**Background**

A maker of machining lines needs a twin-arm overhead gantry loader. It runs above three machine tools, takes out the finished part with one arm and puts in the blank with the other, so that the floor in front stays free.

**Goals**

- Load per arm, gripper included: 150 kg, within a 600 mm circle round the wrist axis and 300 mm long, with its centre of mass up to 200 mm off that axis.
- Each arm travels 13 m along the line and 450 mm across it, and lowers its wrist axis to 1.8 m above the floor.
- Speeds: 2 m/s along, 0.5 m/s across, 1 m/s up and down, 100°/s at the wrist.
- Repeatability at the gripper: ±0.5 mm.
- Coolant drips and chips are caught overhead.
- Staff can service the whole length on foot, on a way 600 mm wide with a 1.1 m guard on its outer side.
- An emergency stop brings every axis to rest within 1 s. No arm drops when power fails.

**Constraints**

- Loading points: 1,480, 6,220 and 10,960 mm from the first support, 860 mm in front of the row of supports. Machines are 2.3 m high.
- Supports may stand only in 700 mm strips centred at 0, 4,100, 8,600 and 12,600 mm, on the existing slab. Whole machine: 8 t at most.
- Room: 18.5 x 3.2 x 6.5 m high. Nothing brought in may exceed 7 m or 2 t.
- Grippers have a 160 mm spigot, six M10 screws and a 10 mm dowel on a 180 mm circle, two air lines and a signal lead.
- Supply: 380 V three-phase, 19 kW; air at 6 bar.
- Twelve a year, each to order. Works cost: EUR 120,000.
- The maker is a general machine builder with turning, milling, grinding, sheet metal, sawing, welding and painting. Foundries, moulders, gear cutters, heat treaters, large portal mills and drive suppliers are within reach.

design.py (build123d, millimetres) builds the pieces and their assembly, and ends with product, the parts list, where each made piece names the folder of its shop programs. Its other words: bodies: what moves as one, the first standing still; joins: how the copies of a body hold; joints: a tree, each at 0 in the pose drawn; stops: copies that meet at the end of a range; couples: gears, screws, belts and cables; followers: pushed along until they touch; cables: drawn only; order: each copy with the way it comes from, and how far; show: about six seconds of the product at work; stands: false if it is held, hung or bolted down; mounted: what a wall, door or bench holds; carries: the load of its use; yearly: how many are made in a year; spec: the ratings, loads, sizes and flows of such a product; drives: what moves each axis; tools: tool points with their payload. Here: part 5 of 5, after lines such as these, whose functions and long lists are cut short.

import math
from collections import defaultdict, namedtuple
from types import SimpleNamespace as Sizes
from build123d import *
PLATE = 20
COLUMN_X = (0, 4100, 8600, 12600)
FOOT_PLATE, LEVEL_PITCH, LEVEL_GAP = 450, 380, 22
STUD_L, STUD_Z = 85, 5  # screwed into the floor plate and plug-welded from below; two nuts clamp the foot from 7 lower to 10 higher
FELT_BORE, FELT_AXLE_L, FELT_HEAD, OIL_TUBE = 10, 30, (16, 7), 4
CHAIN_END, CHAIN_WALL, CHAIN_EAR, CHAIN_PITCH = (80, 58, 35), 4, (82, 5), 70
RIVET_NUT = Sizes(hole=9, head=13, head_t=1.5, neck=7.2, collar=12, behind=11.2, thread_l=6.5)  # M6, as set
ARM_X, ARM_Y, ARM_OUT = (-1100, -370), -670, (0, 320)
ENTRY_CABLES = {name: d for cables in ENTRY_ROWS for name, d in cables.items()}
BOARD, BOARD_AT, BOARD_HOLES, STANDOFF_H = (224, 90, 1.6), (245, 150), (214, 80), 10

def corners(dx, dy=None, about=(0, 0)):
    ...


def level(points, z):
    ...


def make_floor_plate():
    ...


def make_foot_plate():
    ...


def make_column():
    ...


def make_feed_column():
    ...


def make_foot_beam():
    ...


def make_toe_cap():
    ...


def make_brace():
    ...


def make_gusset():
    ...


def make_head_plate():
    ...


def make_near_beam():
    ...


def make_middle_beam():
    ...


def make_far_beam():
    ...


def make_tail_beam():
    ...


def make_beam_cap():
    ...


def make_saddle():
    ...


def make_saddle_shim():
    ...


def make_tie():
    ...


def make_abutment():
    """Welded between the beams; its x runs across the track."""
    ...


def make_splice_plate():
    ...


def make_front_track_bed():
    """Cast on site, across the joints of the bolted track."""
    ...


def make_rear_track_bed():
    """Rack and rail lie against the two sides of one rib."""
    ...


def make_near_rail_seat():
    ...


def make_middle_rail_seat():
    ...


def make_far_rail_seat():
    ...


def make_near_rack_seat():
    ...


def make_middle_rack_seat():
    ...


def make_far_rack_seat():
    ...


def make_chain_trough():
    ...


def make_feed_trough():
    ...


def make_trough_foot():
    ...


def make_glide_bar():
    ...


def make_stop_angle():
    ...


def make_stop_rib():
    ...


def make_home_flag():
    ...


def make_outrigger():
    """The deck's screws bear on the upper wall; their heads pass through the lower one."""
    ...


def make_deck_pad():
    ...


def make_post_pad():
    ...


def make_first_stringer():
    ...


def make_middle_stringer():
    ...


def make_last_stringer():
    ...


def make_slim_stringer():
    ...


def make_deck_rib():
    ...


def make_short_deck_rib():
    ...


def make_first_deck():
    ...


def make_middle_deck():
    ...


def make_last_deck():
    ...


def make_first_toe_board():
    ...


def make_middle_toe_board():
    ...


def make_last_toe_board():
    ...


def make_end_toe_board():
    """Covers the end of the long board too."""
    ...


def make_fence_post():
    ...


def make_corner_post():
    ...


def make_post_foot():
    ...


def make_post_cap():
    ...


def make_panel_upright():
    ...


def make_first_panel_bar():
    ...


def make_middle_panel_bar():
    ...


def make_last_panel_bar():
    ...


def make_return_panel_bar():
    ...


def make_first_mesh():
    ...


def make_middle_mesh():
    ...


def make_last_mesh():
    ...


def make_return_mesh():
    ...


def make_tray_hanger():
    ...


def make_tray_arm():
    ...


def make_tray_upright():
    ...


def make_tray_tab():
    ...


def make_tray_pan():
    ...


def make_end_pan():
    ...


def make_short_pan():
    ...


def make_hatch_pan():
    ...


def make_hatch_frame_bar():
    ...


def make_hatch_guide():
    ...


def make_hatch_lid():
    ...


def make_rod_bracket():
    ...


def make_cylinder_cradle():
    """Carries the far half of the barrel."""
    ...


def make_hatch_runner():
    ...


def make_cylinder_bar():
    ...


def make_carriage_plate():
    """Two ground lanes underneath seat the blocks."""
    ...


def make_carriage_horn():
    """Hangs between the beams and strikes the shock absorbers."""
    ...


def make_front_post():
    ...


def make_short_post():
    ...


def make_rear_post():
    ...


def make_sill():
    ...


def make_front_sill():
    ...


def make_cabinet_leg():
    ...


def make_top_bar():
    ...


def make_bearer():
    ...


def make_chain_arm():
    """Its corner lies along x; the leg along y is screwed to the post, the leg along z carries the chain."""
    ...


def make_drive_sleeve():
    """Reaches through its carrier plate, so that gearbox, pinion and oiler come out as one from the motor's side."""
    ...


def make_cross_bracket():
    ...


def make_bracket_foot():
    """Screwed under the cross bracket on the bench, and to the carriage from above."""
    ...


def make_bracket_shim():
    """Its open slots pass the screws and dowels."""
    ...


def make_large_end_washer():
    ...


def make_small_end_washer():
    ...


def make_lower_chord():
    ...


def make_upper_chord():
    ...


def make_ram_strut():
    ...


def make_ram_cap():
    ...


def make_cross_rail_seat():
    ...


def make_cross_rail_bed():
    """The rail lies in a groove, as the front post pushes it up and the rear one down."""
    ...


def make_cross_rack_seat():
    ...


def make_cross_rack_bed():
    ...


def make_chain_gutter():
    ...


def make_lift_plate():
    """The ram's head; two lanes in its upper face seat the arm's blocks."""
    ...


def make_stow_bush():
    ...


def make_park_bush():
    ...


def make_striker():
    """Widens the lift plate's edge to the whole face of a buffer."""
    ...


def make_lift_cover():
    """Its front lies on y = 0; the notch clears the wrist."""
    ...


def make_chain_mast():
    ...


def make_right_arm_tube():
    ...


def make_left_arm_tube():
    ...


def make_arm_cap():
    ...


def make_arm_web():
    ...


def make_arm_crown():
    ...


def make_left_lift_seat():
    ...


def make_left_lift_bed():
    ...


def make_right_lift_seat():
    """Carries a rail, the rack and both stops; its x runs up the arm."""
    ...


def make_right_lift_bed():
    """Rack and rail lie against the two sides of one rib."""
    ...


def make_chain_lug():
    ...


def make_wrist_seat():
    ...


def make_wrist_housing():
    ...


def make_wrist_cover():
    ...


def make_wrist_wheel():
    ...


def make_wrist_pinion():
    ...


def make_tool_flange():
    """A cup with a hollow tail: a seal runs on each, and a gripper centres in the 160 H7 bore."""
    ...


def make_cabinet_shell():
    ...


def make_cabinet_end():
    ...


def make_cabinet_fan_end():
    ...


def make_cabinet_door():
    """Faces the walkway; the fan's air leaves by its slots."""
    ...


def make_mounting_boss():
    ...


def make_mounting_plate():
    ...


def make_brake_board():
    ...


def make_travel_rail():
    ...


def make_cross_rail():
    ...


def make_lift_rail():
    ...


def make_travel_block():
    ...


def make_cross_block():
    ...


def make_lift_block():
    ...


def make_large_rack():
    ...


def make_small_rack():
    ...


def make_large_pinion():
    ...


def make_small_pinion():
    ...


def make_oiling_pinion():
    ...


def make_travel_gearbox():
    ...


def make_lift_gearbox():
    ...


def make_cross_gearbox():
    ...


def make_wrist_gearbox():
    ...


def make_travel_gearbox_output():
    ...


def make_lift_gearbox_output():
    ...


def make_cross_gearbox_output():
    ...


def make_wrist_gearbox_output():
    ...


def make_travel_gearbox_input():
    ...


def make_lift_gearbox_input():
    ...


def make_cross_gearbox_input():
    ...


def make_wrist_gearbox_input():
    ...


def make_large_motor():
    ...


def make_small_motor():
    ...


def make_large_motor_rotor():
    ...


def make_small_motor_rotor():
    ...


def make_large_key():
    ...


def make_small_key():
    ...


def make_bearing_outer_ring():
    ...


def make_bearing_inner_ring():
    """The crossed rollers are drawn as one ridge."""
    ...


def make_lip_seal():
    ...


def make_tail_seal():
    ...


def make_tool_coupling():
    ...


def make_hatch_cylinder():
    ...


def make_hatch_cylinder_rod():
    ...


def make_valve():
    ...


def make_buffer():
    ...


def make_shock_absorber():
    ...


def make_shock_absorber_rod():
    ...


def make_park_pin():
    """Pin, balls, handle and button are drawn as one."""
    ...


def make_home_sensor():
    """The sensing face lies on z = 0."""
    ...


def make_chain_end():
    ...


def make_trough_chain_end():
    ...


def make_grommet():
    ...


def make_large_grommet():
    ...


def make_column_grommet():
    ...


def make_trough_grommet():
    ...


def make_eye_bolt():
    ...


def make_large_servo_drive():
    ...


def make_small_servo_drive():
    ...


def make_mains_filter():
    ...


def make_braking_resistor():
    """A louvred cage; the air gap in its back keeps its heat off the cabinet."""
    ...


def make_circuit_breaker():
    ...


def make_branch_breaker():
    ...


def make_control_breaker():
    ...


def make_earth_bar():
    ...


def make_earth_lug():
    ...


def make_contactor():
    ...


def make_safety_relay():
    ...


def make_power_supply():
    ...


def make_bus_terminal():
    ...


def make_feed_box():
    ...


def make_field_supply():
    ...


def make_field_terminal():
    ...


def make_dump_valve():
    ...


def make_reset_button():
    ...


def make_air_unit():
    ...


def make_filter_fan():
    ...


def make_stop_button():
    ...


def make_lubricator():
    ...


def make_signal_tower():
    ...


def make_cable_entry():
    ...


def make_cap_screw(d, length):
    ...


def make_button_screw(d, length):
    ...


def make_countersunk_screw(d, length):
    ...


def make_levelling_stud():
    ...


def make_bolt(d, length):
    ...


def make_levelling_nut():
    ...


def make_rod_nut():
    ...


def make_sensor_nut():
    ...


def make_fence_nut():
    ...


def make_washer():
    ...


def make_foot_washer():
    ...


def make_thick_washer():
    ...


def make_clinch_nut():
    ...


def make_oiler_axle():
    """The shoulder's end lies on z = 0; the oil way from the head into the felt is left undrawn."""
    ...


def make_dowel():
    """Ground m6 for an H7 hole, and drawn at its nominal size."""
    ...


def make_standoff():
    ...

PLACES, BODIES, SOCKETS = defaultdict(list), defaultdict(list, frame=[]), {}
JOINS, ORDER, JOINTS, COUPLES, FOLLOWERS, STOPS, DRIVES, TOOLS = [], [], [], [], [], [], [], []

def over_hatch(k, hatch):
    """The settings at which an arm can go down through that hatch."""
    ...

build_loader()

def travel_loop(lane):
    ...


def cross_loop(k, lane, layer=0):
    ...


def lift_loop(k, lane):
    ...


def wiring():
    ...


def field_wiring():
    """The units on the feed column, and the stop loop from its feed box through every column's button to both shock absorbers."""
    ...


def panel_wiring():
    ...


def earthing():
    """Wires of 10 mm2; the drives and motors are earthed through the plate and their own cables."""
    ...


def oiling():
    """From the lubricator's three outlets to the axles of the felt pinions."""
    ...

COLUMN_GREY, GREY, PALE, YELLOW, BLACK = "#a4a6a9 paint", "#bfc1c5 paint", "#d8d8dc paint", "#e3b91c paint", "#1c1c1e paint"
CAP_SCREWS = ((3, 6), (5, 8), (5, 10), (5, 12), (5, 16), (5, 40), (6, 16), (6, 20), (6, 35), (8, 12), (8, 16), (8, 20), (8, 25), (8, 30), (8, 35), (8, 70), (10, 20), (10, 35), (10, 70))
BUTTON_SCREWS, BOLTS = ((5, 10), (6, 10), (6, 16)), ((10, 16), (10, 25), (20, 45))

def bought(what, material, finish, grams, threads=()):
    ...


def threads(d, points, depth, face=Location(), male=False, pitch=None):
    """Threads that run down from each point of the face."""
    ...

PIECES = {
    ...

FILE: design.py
    "Filter fan": bought("filter fan 24 V 12 W, 180 m3/h", "ABS", "dark grey plastic", 800),
    "Feed box": bought("feed box with lockable fused isolator 400 V 35 A, a 2 A branch, cable glands, sockets for bus, gate switch and line stop, and lockable air shut-off", "steel", GREY, 2500),
    "Stop button": bought("emergency stop button in a box with screw ears, two NC contacts, 24 V", "PC", "red plastic", 180),
    "Reset button": bought("push button in a box with screw ears, one NO contact, 24 V", "PC", "light grey plastic", 150),
    "Field supply": bought("power supply 380 V to 24 V, 100 W, IP67", "aluminium", "aluminium", 1000),
    "Field terminal": bought("EtherCAT remote I/O, 24 V, 8 inputs and 8 outputs on a supply of their own, IP67", "PA6", "dark grey plastic", 300),
    "Lubricator": bought("electric lubricator 24 V, 0.8 litre, three outlets", "PA6", "dark grey plastic", 1500),
    "Air unit": bought("air regulator and manifold G1/4, 10 bar", "aluminium", "anodised aluminium", 600),
    "Signal tower": bought("LED signal tower 24 V, five clear tiers, 45 mm", "PC", "white plastic", 400),
    "Cable entry": bought("split cable entry plate with strain relief, IP54", "PA6", "black plastic", 180),
    **{f"Cap screw M{d}x{length}": {"bought": f"ISO4762 M{d}x{length}"} for d, length in CAP_SCREWS},
    **{f"Button screw M{d}x{length}": {"bought": f"ISO7380 M{d}x{length}", "finish": "zinc steel"} for d, length in BUTTON_SCREWS},
    **{f"Bolt M{d}x{length}": {"bought": f"ISO4017 M{d}x{length}"} for d, length in BOLTS},
    "Levelling nut": {"bought": "ISO4032 M16"},
    "Levelling stud": {"bought": f"ROD M16x{STUD_L}", "finish": "bright steel"},
    "Foot washer": {"bought": "ISO7089 M16"},
    "Countersunk screw M5x10": {"bought": "ISO10642 M5x10"},
    "Sensor nut": {"bought": "ISO4035 M12x1"},
    "Washer": {"bought": "ISO7089 M8"},
    "Thick washer": bought("thick washer DIN7349 10.5 x 25 x 4", "steel", "zinc steel", 13),
    "Fence nut": {**bought("knurled rivet nut M6, as set in a 3 mm wall", "steel", "zinc steel", 4, threads(6, [(0, 0, RIVET_NUT.thread_l - RIVET_NUT.behind)], RIVET_NUT.thread_l)), "set": True},
    "Rod nut": {"bought": "ISO4035 M10x1.25"},
    "Clinch nut": {"bought": "CLINCH M5"},
    "Dowel": {"bought": "ISO2338 8x20"},
    "Oiler axle": bought("drilled axle 10 x 30 for a felt pinion, M8, with a socket for 4 mm tube", "steel", "blackened steel", 33, threads(8, [(0, 0, 0)], 13, male=True)),
    "Standoff": bought("brass board spacer M3 x 10, with a stud at one end", "brass", "brass", 2, threads(3, [(0, 0, 0)], 6, male=True) + threads(3, [(0, 0, STANDOFF_H)], 7)),
}
PIECES["Floor plate"]["threads"] = threads(16, level(corners(LEVEL_PITCH), PLATE), PLATE)


def copies(name, piece):
    return [place * piece for place in PLACES[name]]


if __name__ == "__main__":
    assembly = Compound(children=[
        *copies("Floor plate", make_floor_plate()),  # Floor plate
        *copies("Foot plate", make_foot_plate()),  # Foot plate
        *copies("Column", make_column()),  # Column
        *copies("Feed column", make_feed_column()),  # Feed column
        *copies("Foot beam", make_foot_beam()),  # Foot beam
        *copies("Toe cap", make_toe_cap()),  # Toe cap
        *copies("Brace", make_brace()),  # Brace
        *copies("Gusset", make_gusset()),  # Gusset
        *copies("Head plate", make_head_plate()),  # Head plate
        *copies("Near beam", make_near_beam()),  # Near beam
        *copies("Middle beam", make_middle_beam()),  # Middle beam
        *copies("Far beam", make_far_beam()),  # Far beam
        *copies("Tail beam", make_tail_beam()),  # Tail beam
        *copies("Beam cap", make_beam_cap()),  # Beam cap
        *copies("Saddle", make_saddle()),  # Saddle
        *copies("Saddle shim", make_saddle_shim()),  # Saddle shim
        *copies("Tie", make_tie()),  # Tie
        *copies("Abutment", make_abutment()),  # Abutment
        *copies("Splice plate", make_splice_plate()),  # Splice plate
        *copies("Home flag", make_home_flag()),  # Home flag
        *copies("Outrigger", make_outrigger()),  # Outrigger
        *copies("Near rail seat", make_near_rail_seat()),  # Near rail seat
        *copies("Near rack seat", make_near_rack_seat()),  # Near rack seat
        *copies("Middle rail seat", make_middle_rail_seat()),  # Middle rail seat
        *copies("Middle rack seat", make_middle_rack_seat()),  # Middle rack seat
        *copies("Far rail seat", make_far_rail_seat()),  # Far rail seat
        *copies("Far rack seat", make_far_rack_seat()),  # Far rack seat
        *copies("First deck", make_first_deck()),  # First deck
        *copies("First stringer", make_first_stringer()),  # First stringer
        *copies("Middle deck", make_middle_deck()),  # Middle deck
        *copies("Middle stringer", make_middle_stringer()),  # Middle stringer
        *copies("Last deck", make_last_deck()),  # Last deck
        *copies("Last stringer", make_last_stringer()),  # Last stringer
        *copies("Slim stringer", make_slim_stringer()),  # Slim stringer
        *copies("Deck rib", make_deck_rib()),  # Deck rib
        *copies("Short deck rib", make_short_deck_rib()),  # Short deck rib
        *copies("Deck pad", make_deck_pad()),  # Deck pad
        *copies("Post pad", make_post_pad()),  # Post pad
        *copies("First toe board", make_first_toe_board()),  # First toe board
        *copies("Middle toe board", make_middle_toe_board()),  # Middle toe board
        *copies("Last toe board", make_last_toe_board()),  # Last toe board
        *copies("End toe board", make_end_toe_board()),  # End toe board
        *copies("Fence post", make_fence_post()),  # Fence post
        *copies("Corner post", make_corner_post()),  # Corner post
        *copies("Post foot", make_post_foot()),  # Post foot
        *copies("Post cap", make_post_cap()),  # Post cap
        *copies("Panel upright", make_panel_upright()),  # Panel upright
        *copies("First panel bar", make_first_panel_bar()),  # First panel bar
        *copies("Middle panel bar", make_middle_panel_bar()),  # Middle panel bar
        *copies("Last panel bar", make_last_panel_bar()),  # Last panel bar
        *copies("Return panel bar", make_return_panel_bar()),  # Return panel bar
        *copies("Hatch frame bar", make_hatch_frame_bar()),  # Hatch frame bar
        *copies("Stop angle", make_stop_angle()),  # Stop angle
        *copies("Stop rib", make_stop_rib()),  # Stop rib
        *copies("Rod bracket", make_rod_bracket()),  # Rod bracket
        *copies("Tray hanger", make_tray_hanger()),  # Tray hanger
        *copies("Tray arm", make_tray_arm()),  # Tray arm
        *copies("Tray upright", make_tray_upright()),  # Tray upright
        *copies("Tray tab", make_tray_tab()),  # Tray tab
        *copies("Hatch guide", make_hatch_guide()),  # Hatch guide
        *copies("Cylinder bar", make_cylinder_bar()),  # Cylinder bar
        *copies("Cylinder cradle", make_cylinder_cradle()),  # Cylinder cradle
        *copies("Chain trough", make_chain_trough()),  # Chain trough
        *copies("Feed trough", make_feed_trough()),  # Feed trough
        *copies("Trough foot", make_trough_foot()),  # Trough foot
        *copies("Glide bar", make_glide_bar()),  # Glide bar
        *copies("Tray pan", make_tray_pan()),  # Tray pan
        *copies("End pan", make_end_pan()),  # End pan
        *copies("Short pan", make_short_pan()),  # Short pan
        *copies("Hatch pan", make_hatch_pan()),  # Hatch pan
        *copies("Hatch lid", make_hatch_lid()),  # Hatch lid
        *copies("Hatch runner", make_hatch_runner()),  # Hatch runner
        *copies("Carriage plate", make_carriage_plate()),  # Carriage plate
        *copies("Carriage horn", make_carriage_horn()),  # Carriage horn
        *copies("Front post", make_front_post()),  # Front post
        *copies("Short post", make_short_post()),  # Short post
        *copies("Rear post", make_rear_post()),  # Rear post
        *copies("Sill", make_sill()),  # Sill
        *copies("Front sill", make_front_sill()),  # Front sill
        *copies("Cabinet leg", make_cabinet_leg()),  # Cabinet leg
        *copies("Top bar", make_top_bar()),  # Top bar
        *copies("Bearer", make_bearer()),  # Bearer
        *copies("Chain arm", make_chain_arm()),  # Chain arm
        *copies("Lower chord", make_lower_chord()),  # Lower chord
        *copies("Upper chord", make_upper_chord()),  # Upper chord
        *copies("Ram strut", make_ram_strut()),  # Ram strut
        *copies("Ram cap", make_ram_cap()),  # Ram cap
        *copies("Cross rail seat", make_cross_rail_seat()),  # Cross rail seat
        *copies("Cross rack seat", make_cross_rack_seat()),  # Cross rack seat
        *copies("Chain gutter", make_chain_gutter()),  # Chain gutter
        *copies("Lift plate", make_lift_plate()),  # Lift plate
        *copies("Park bush", make_park_bush()),  # Park bush
        *copies("Stow bush", make_stow_bush()),  # Stow bush
        *copies("Striker", make_striker()),  # Striker
        *copies("Chain mast", make_chain_mast()),  # Chain mast
        *copies("Left arm tube", make_left_arm_tube()),  # Left arm tube
        *copies("Right arm tube", make_right_arm_tube()),  # Right arm tube
        *copies("Arm cap", make_arm_cap()),  # Arm cap
        *copies("Arm web", make_arm_web()),  # Arm web
        *copies("Arm crown", make_arm_crown()),  # Arm crown
        *copies("Left lift seat", make_left_lift_seat()),  # Left lift seat
        *copies("Right lift seat", make_right_lift_seat()),  # Right lift seat
        *copies("Chain lug", make_chain_lug()),  # Chain lug
        *copies("Wrist seat", make_wrist_seat()),  # Wrist seat
        *copies("Drive sleeve", make_drive_sleeve()),  # Drive sleeve
        *copies("Cross bracket", make_cross_bracket()),  # Cross bracket
        *copies("Bracket foot", make_bracket_foot()),  # Bracket foot
        *copies("Bracket shim", make_bracket_shim()),  # Bracket shim
        *copies("Large end washer", make_large_end_washer()),  # Large end washer
        *copies("Small end washer", make_small_end_washer()),  # Small end washer
        *copies("Wrist housing", make_wrist_housing()),  # Wrist housing
        *copies("Wrist cover", make_wrist_cover()),  # Wrist cover
        *copies("Wrist wheel", make_wrist_wheel()),  # Wrist wheel
        *copies("Wrist pinion", make_wrist_pinion()),  # Wrist pinion
        *copies("Tool flange", make_tool_flange()),  # Tool flange
        *copies("Lift cover", make_lift_cover()),  # Lift cover
        *copies("Cabinet shell", make_cabinet_shell()),  # Cabinet shell
        *copies("Cabinet end", make_cabinet_end()),  # Cabinet end
        *copies("Cabinet fan end", make_cabinet_fan_end()),  # Cabinet fan end
        *copies("Cabinet door", make_cabinet_door()),  # Cabinet door
        *copies("Mounting boss", make_mounting_boss()),  # Mounting boss
        *copies("Mounting plate", make_mounting_plate()),  # Mounting plate
        *copies("Brake board", make_brake_board()),  # Brake board
        *copies("First mesh", make_first_mesh()),  # First mesh
        *copies("Middle mesh", make_middle_mesh()),  # Middle mesh
        *copies("Last mesh", make_last_mesh()),  # Last mesh
        *copies("Return mesh", make_return_mesh()),  # Return mesh
        *copies("Front track bed", make_front_track_bed()),  # Front track bed
        *copies("Rear track bed", make_rear_track_bed()),  # Rear track bed
        *copies("Cross rail bed", make_cross_rail_bed()),  # Cross rail bed
        *copies("Cross rack bed", make_cross_rack_bed()),  # Cross rack bed
        *copies("Left lift bed", make_left_lift_bed()),  # Left lift bed
        *copies("Right lift bed", make_right_lift_bed()),  # Right lift bed
        *copies("Travel rail", make_travel_rail()),  # Travel rail
        *copies("Travel block", make_travel_block()),  # Travel block
        *copies("Cross rail", make_cross_rail()),  # Cross rail
        *copies("Cross block", make_cross_block()),  # Cross block
        *copies("Lift rail", make_lift_rail()),  # Lift rail
        *copies("Lift block", make_lift_block()),  # Lift block
        *copies("Large rack", make_large_rack()),  # Large rack
        *copies("Large pinion", make_large_pinion()),  # Large pinion
        *copies("Small rack", make_small_rack()),  # Small rack
        *copies("Small pinion", make_small_pinion()),  # Small pinion
        *copies("Oiling pinion", make_oiling_pinion()),  # Oiling pinion
        *copies("Travel gearbox", make_travel_gearbox()),  # Travel gearbox
        *copies("Travel gearbox input", make_travel_gearbox_input()),  # Travel gearbox input
        *copies("Travel gearbox output", make_travel_gearbox_output()),  # Travel gearbox output
        *copies("Lift gearbox", make_lift_gearbox()),  # Lift gearbox
        *copies("Lift gearbox input", make_lift_gearbox_input()),  # Lift gearbox input
        *copies("Lift gearbox output", make_lift_gearbox_output()),  # Lift gearbox output
        *copies("Cross gearbox", make_cross_gearbox()),  # Cross gearbox
        *copies("Cross gearbox input", make_cross_gearbox_input()),  # Cross gearbox input
        *copies("Cross gearbox output", make_cross_gearbox_output()),  # Cross gearbox output
        *copies("Wrist gearbox", make_wrist_gearbox()),  # Wrist gearbox
        *copies("Wrist gearbox input", make_wrist_gearbox_input()),  # Wrist gearbox input
        *copies("Wrist gearbox output", make_wrist_gearbox_output()),  # Wrist gearbox output
        *copies("Large motor", make_large_motor()),  # Large motor
        *copies("Large motor rotor", make_large_motor_rotor()),  # Large motor rotor
        *copies("Small motor", make_small_motor()),  # Small motor
        *copies("Small motor rotor", make_small_motor_rotor()),  # Small motor rotor
        *copies("Large key", make_large_key()),  # Large key
        *copies("Small key", make_small_key()),  # Small key
        *copies("Bearing outer ring", make_bearing_outer_ring()),  # Bearing outer ring
        *copies("Bearing inner ring", make_bearing_inner_ring()),  # Bearing inner ring
        *copies("Lip seal", make_lip_seal()),  # Lip seal
        *copies("Tail seal", make_tail_seal()),  # Tail seal
        *copies("Tool coupling", make_tool_coupling()),  # Tool coupling
        *copies("Hatch cylinder", make_hatch_cylinder()),  # Hatch cylinder
        *copies("Hatch cylinder rod", make_hatch_cylinder_rod()),  # Hatch cylinder rod
        *copies("Valve", make_valve()),  # Valve
        *copies("Dump valve", make_dump_valve()),  # Dump valve
        *copies("Shock absorber", make_shock_absorber()),  # Shock absorber
        *copies("Shock absorber rod", make_shock_absorber_rod()),  # Shock absorber rod
        *copies("Park pin", make_park_pin()),  # Park pin
        *copies("Buffer", make_buffer()),  # Buffer
        *copies("Home sensor", make_home_sensor()),  # Home sensor
        *copies("Chain end", make_chain_end()),  # Chain end
        *copies("Trough chain end", make_trough_chain_end()),  # Trough chain end
        *copies("Grommet", make_grommet()),  # Grommet
        *copies("Large grommet", make_large_grommet()),  # Large grommet
        *copies("Column grommet", make_column_grommet()),  # Column grommet
        *copies("Trough grommet", make_trough_grommet()),  # Trough grommet
        *copies("Eye bolt", make_eye_bolt()),  # Eye bolt
        *copies("Large servo drive", make_large_servo_drive()),  # Large servo drive
        *copies("Small servo drive", make_small_servo_drive()),  # Small servo drive
        *copies("Mains filter", make_mains_filter()),  # Mains filter
        *copies("Braking resistor", make_braking_resistor()),  # Braking resistor
        *copies("Circuit breaker", make_circuit_breaker()),  # Circuit breaker
        *copies("Branch breaker", make_branch_breaker()),  # Branch breaker
        *copies("Control breaker", make_control_breaker()),  # Control breaker
        *copies("Earth bar", make_earth_bar()),  # Earth bar
        *copies("Earth lug", make_earth_lug()),  # Earth lug
        *copies("Contactor", make_contactor()),  # Contactor
        *copies("Safety relay", make_safety_relay()),  # Safety relay
        *copies("Power supply", make_power_supply()),  # Power supply
        *copies("Bus terminal", make_bus_terminal()),  # Bus terminal
        *copies("Filter fan", make_filter_fan()),  # Filter fan
        *copies("Feed box", make_feed_box()),  # Feed box
        *copies("Stop button", make_stop_button()),  # Stop button
        *copies("Reset button", make_reset_button()),  # Reset button
        *copies("Field supply", make_field_supply()),  # Field supply
        *copies("Field terminal", make_field_terminal()),  # Field terminal
        *copies("Lubricator", make_lubricator()),  # Lubricator
        *copies("Air unit", make_air_unit()),  # Air unit
        *copies("Signal tower", make_signal_tower()),  # Signal tower
        *copies("Cable entry", make_cable_entry()),  # Cable entry
        *copies("Cap screw M3x6", make_cap_screw(3, 6)),  # Cap screw M3x6
        *copies("Cap screw M5x8", make_cap_screw(5, 8)),  # Cap screw M5x8
        *copies("Cap screw M5x10", make_cap_screw(5, 10)),  # Cap screw M5x10
        *copies("Cap screw M5x12", make_cap_screw(5, 12)),  # Cap screw M5x12
        *copies("Cap screw M5x16", make_cap_screw(5, 16)),  # Cap screw M5x16
        *copies("Cap screw M5x40", make_cap_screw(5, 40)),  # Cap screw M5x40
        *copies("Cap screw M6x16", make_cap_screw(6, 16)),  # Cap screw M6x16
        *copies("Cap screw M6x20", make_cap_screw(6, 20)),  # Cap screw M6x20
        *copies("Cap screw M6x35", make_cap_screw(6, 35)),  # Cap screw M6x35
        *copies("Cap screw M8x12", make_cap_screw(8, 12)),  # Cap screw M8x12
        *copies("Cap screw M8x16", make_cap_screw(8, 16)),  # Cap screw M8x16
        *copies("Cap screw M8x20", make_cap_screw(8, 20)),  # Cap screw M8x20
        *copies("Cap screw M8x25", make_cap_screw(8, 25)),  # Cap screw M8x25
        *copies("Cap screw M8x30", make_cap_screw(8, 30)),  # Cap screw M8x30
        *copies("Cap screw M8x35", make_cap_screw(8, 35)),  # Cap screw M8x35
        *copies("Cap screw M8x70", make_cap_screw(8, 70)),  # Cap screw M8x70
        *copies("Cap screw M10x20", make_cap_screw(10, 20)),  # Cap screw M10x20
        *copies("Cap screw M10x35", make_cap_screw(10, 35)),  # Cap screw M10x35
        *copies("Cap screw M10x70", make_cap_screw(10, 70)),  # Cap screw M10x70
        *copies("Button screw M5x10", make_button_screw(5, 10)),  # Button screw M5x10
        *copies("Button screw M6x10", make_button_screw(6, 10)),  # Button screw M6x10
        *copies("Button screw M6x16", make_button_screw(6, 16)),  # Button screw M6x16
        *copies("Bolt M10x16", make_bolt(10, 16)),  # Bolt M10x16
        *copies("Bolt M10x25", make_bolt(10, 25)),  # Bolt M10x25
        *copies("Bolt M20x45", make_bolt(20, 45)),  # Bolt M20x45
        *copies("Countersunk screw M5x10", make_countersunk_screw(5, 10)),  # Countersunk screw M5x10
        *copies("Levelling nut", make_levelling_nut()),  # Levelling nut
        *copies("Levelling stud", make_levelling_stud()),  # Levelling stud
        *copies("Foot washer", make_foot_washer()),  # Foot washer
        *copies("Sensor nut", make_sensor_nut()),  # Sensor nut
        *copies("Washer", make_washer()),  # Washer
        *copies("Thick washer", make_thick_washer()),  # Thick washer
        *copies("Fence nut", make_fence_nut()),  # Fence nut
        *copies("Rod nut", make_rod_nut()),  # Rod nut
        *copies("Clinch nut", make_clinch_nut()),  # Clinch nut
        *copies("Dowel", make_dowel()),  # Dowel
        *copies("Oiler axle", make_oiler_axle()),  # Oiler axle
        *copies("Standoff", make_standoff()),  # Standoff
    ])

# Supply: 380 V three-phase from the feed box's fused isolator, by a 14 mm cable of three 6 mm2 cores in the travel chain, to the 32 A breaker, two contactors in series and the filter.
#   Large servo drives 1 to 3 (16.5 A, 50 A peak): lift 1, lift 2, travel. Travel has one 15 mm cable with 2.5 mm2 cores, brake pair and encoder pair;
#   each lift has four screened 2.5 mm2 single cores of 6 mm and an 8 mm cable for brake and encoder, which meet in the motor's plug.
#   They share their DC link; each one's chopper has an element of the braking resistor outside the cabinet: 48 kW at 750 V, 1.8 kW for good.
#   Small servo drives 1 to 4 (3.5 A, 11 A peak), behind the 16 A breaker: wrist 1, wrist 2, cross 1, cross 2.
#   A cross motor has one 12 mm cable; a wrist has an 8 mm cable with 0.75 mm2 cores, and another for brake and encoder.
# Earth: from the feed box to its column, and by a wire of its own in the travel chain to the earth bar; from there to cabinet, door and carriage.
# 24 V, 20 A, from the power supply behind the 6 A breaker, ahead of the contactors: safety relay, the drives' logic,
#   and the bus terminal with five home sensors, two gripper valves, three signals from each gripper, lubricator, fan and signal tower.
#   The brake board is fed through the safety relay: seven relays, each worked by its drive and switching that motor's brake pair, 5.7 A in all.
#   Each lift's brake has a second relay in series, worked by the bus terminal, which reads both contacts back at every stop.
# 24 V, 4 A, from the field supply on the feed box's 2 A branch: the field terminal, on the bus, which works the three hatch valves and reads their six reed switches.
#   The line controller lets an arm down only when its hatch is read as open.
# Stop circuit, two channels through the bus cable to the safety relay: a button on each column and one on the cabinet, the switches of both shock absorbers,
#   the resistor's thermal switch, and the feed box's sockets for the walkway gate and the line's stop. Only the reset button starts it again.
#   At once, the relay has the drives ramp down, and through the bus cable takes the 24 V off the dump valve and the field terminal's outputs, so the lids halt.
#   After 0.6 s, with the axes at rest, it opens every drive's safe torque off, both contactors and the brake board's supply.
# Air, 6 bar: from the feed box through the dump valve to the three hatch valves, and through the chains to the gripper valves and on through each wrist to its coupling.
#   A gripper valve without power shuts its ports and keeps the grip. The push-in fittings are left undrawn
# Oil: the lubricator feeds the three felt pinions; the guide blocks and the cross racks are greased by hand.
CHAINS = [travel_loop(0), *(loop(k, 0) for k in range(len(ARM_X)) for loop in (cross_loop, lift_loop))]
CABLES = [
    *({"d": d, "finish": "black rubber", "through": points} for d, points in (*wiring(), *field_wiring(), *panel_wiring())),
    *({"d": ENTRY_CABLES["earth"], "finish": "green plastic", "through": points} for points in earthing()),
    *({"d": OIL_TUBE, "finish": "black plastic", "through": points} for points in oiling()),
    *({"d": CHAIN_END[2] - 1, "finish": "black plastic", "through": points} for points in CHAINS),
]

product = {
    "name": "Twin-arm overhead gantry loader",
    "yearly": 12,
    "pieces": PIECES,
    "bodies": BODIES,
    "joins": JOINS,  # welds are MAG, MIG on aluminium, and spots on the mesh; beads, and the vee of the far beam's butt, are left undrawn
    "joints": JOINTS,
    "couples": COUPLES,
    "followers": FOLLOWERS,
    "stops": STOPS,
    "drives": DRIVES,
    "tools": TOOLS,
    "cables": CABLES,
    "order": ORDER,
    "show": [
        {"move": {**over_hatch(0, 1), **over_hatch(1, 1)}, "seconds": 1.3},
        {"move": {"lift 2": -1000, "wrist 2": 90}, "seconds": 1.2},
        {"move": {"lift 2": 0, "wrist 2": 180}, "seconds": 1.2},
        {"move": over_hatch(0, 1), "seconds": 0.8},
        {"move": {"lift 1": -1000, "wrist 1": -90}, "seconds": 1.2},
        {"move": {"lift 1": 0, "wrist 1": -180}, "seconds": 1.2},
        {"move": {"travel": over_hatch(1, 2)["travel"], "hatch 1": 0}, "seconds": 2.1},
    ],
    "carries": [{"on": [tool["on"]], "newtons": 1470} for tool in TOOLS],
    "stands": False,
    "mounted": [f"Floor plate-{k + 1}" for k in range(2 * len(COLUMN_X))],  # each by four M20 anchors, which belong to the site
    "spec": {"grams": 7_670_000, "volts": 380, "watts": 19000},
}
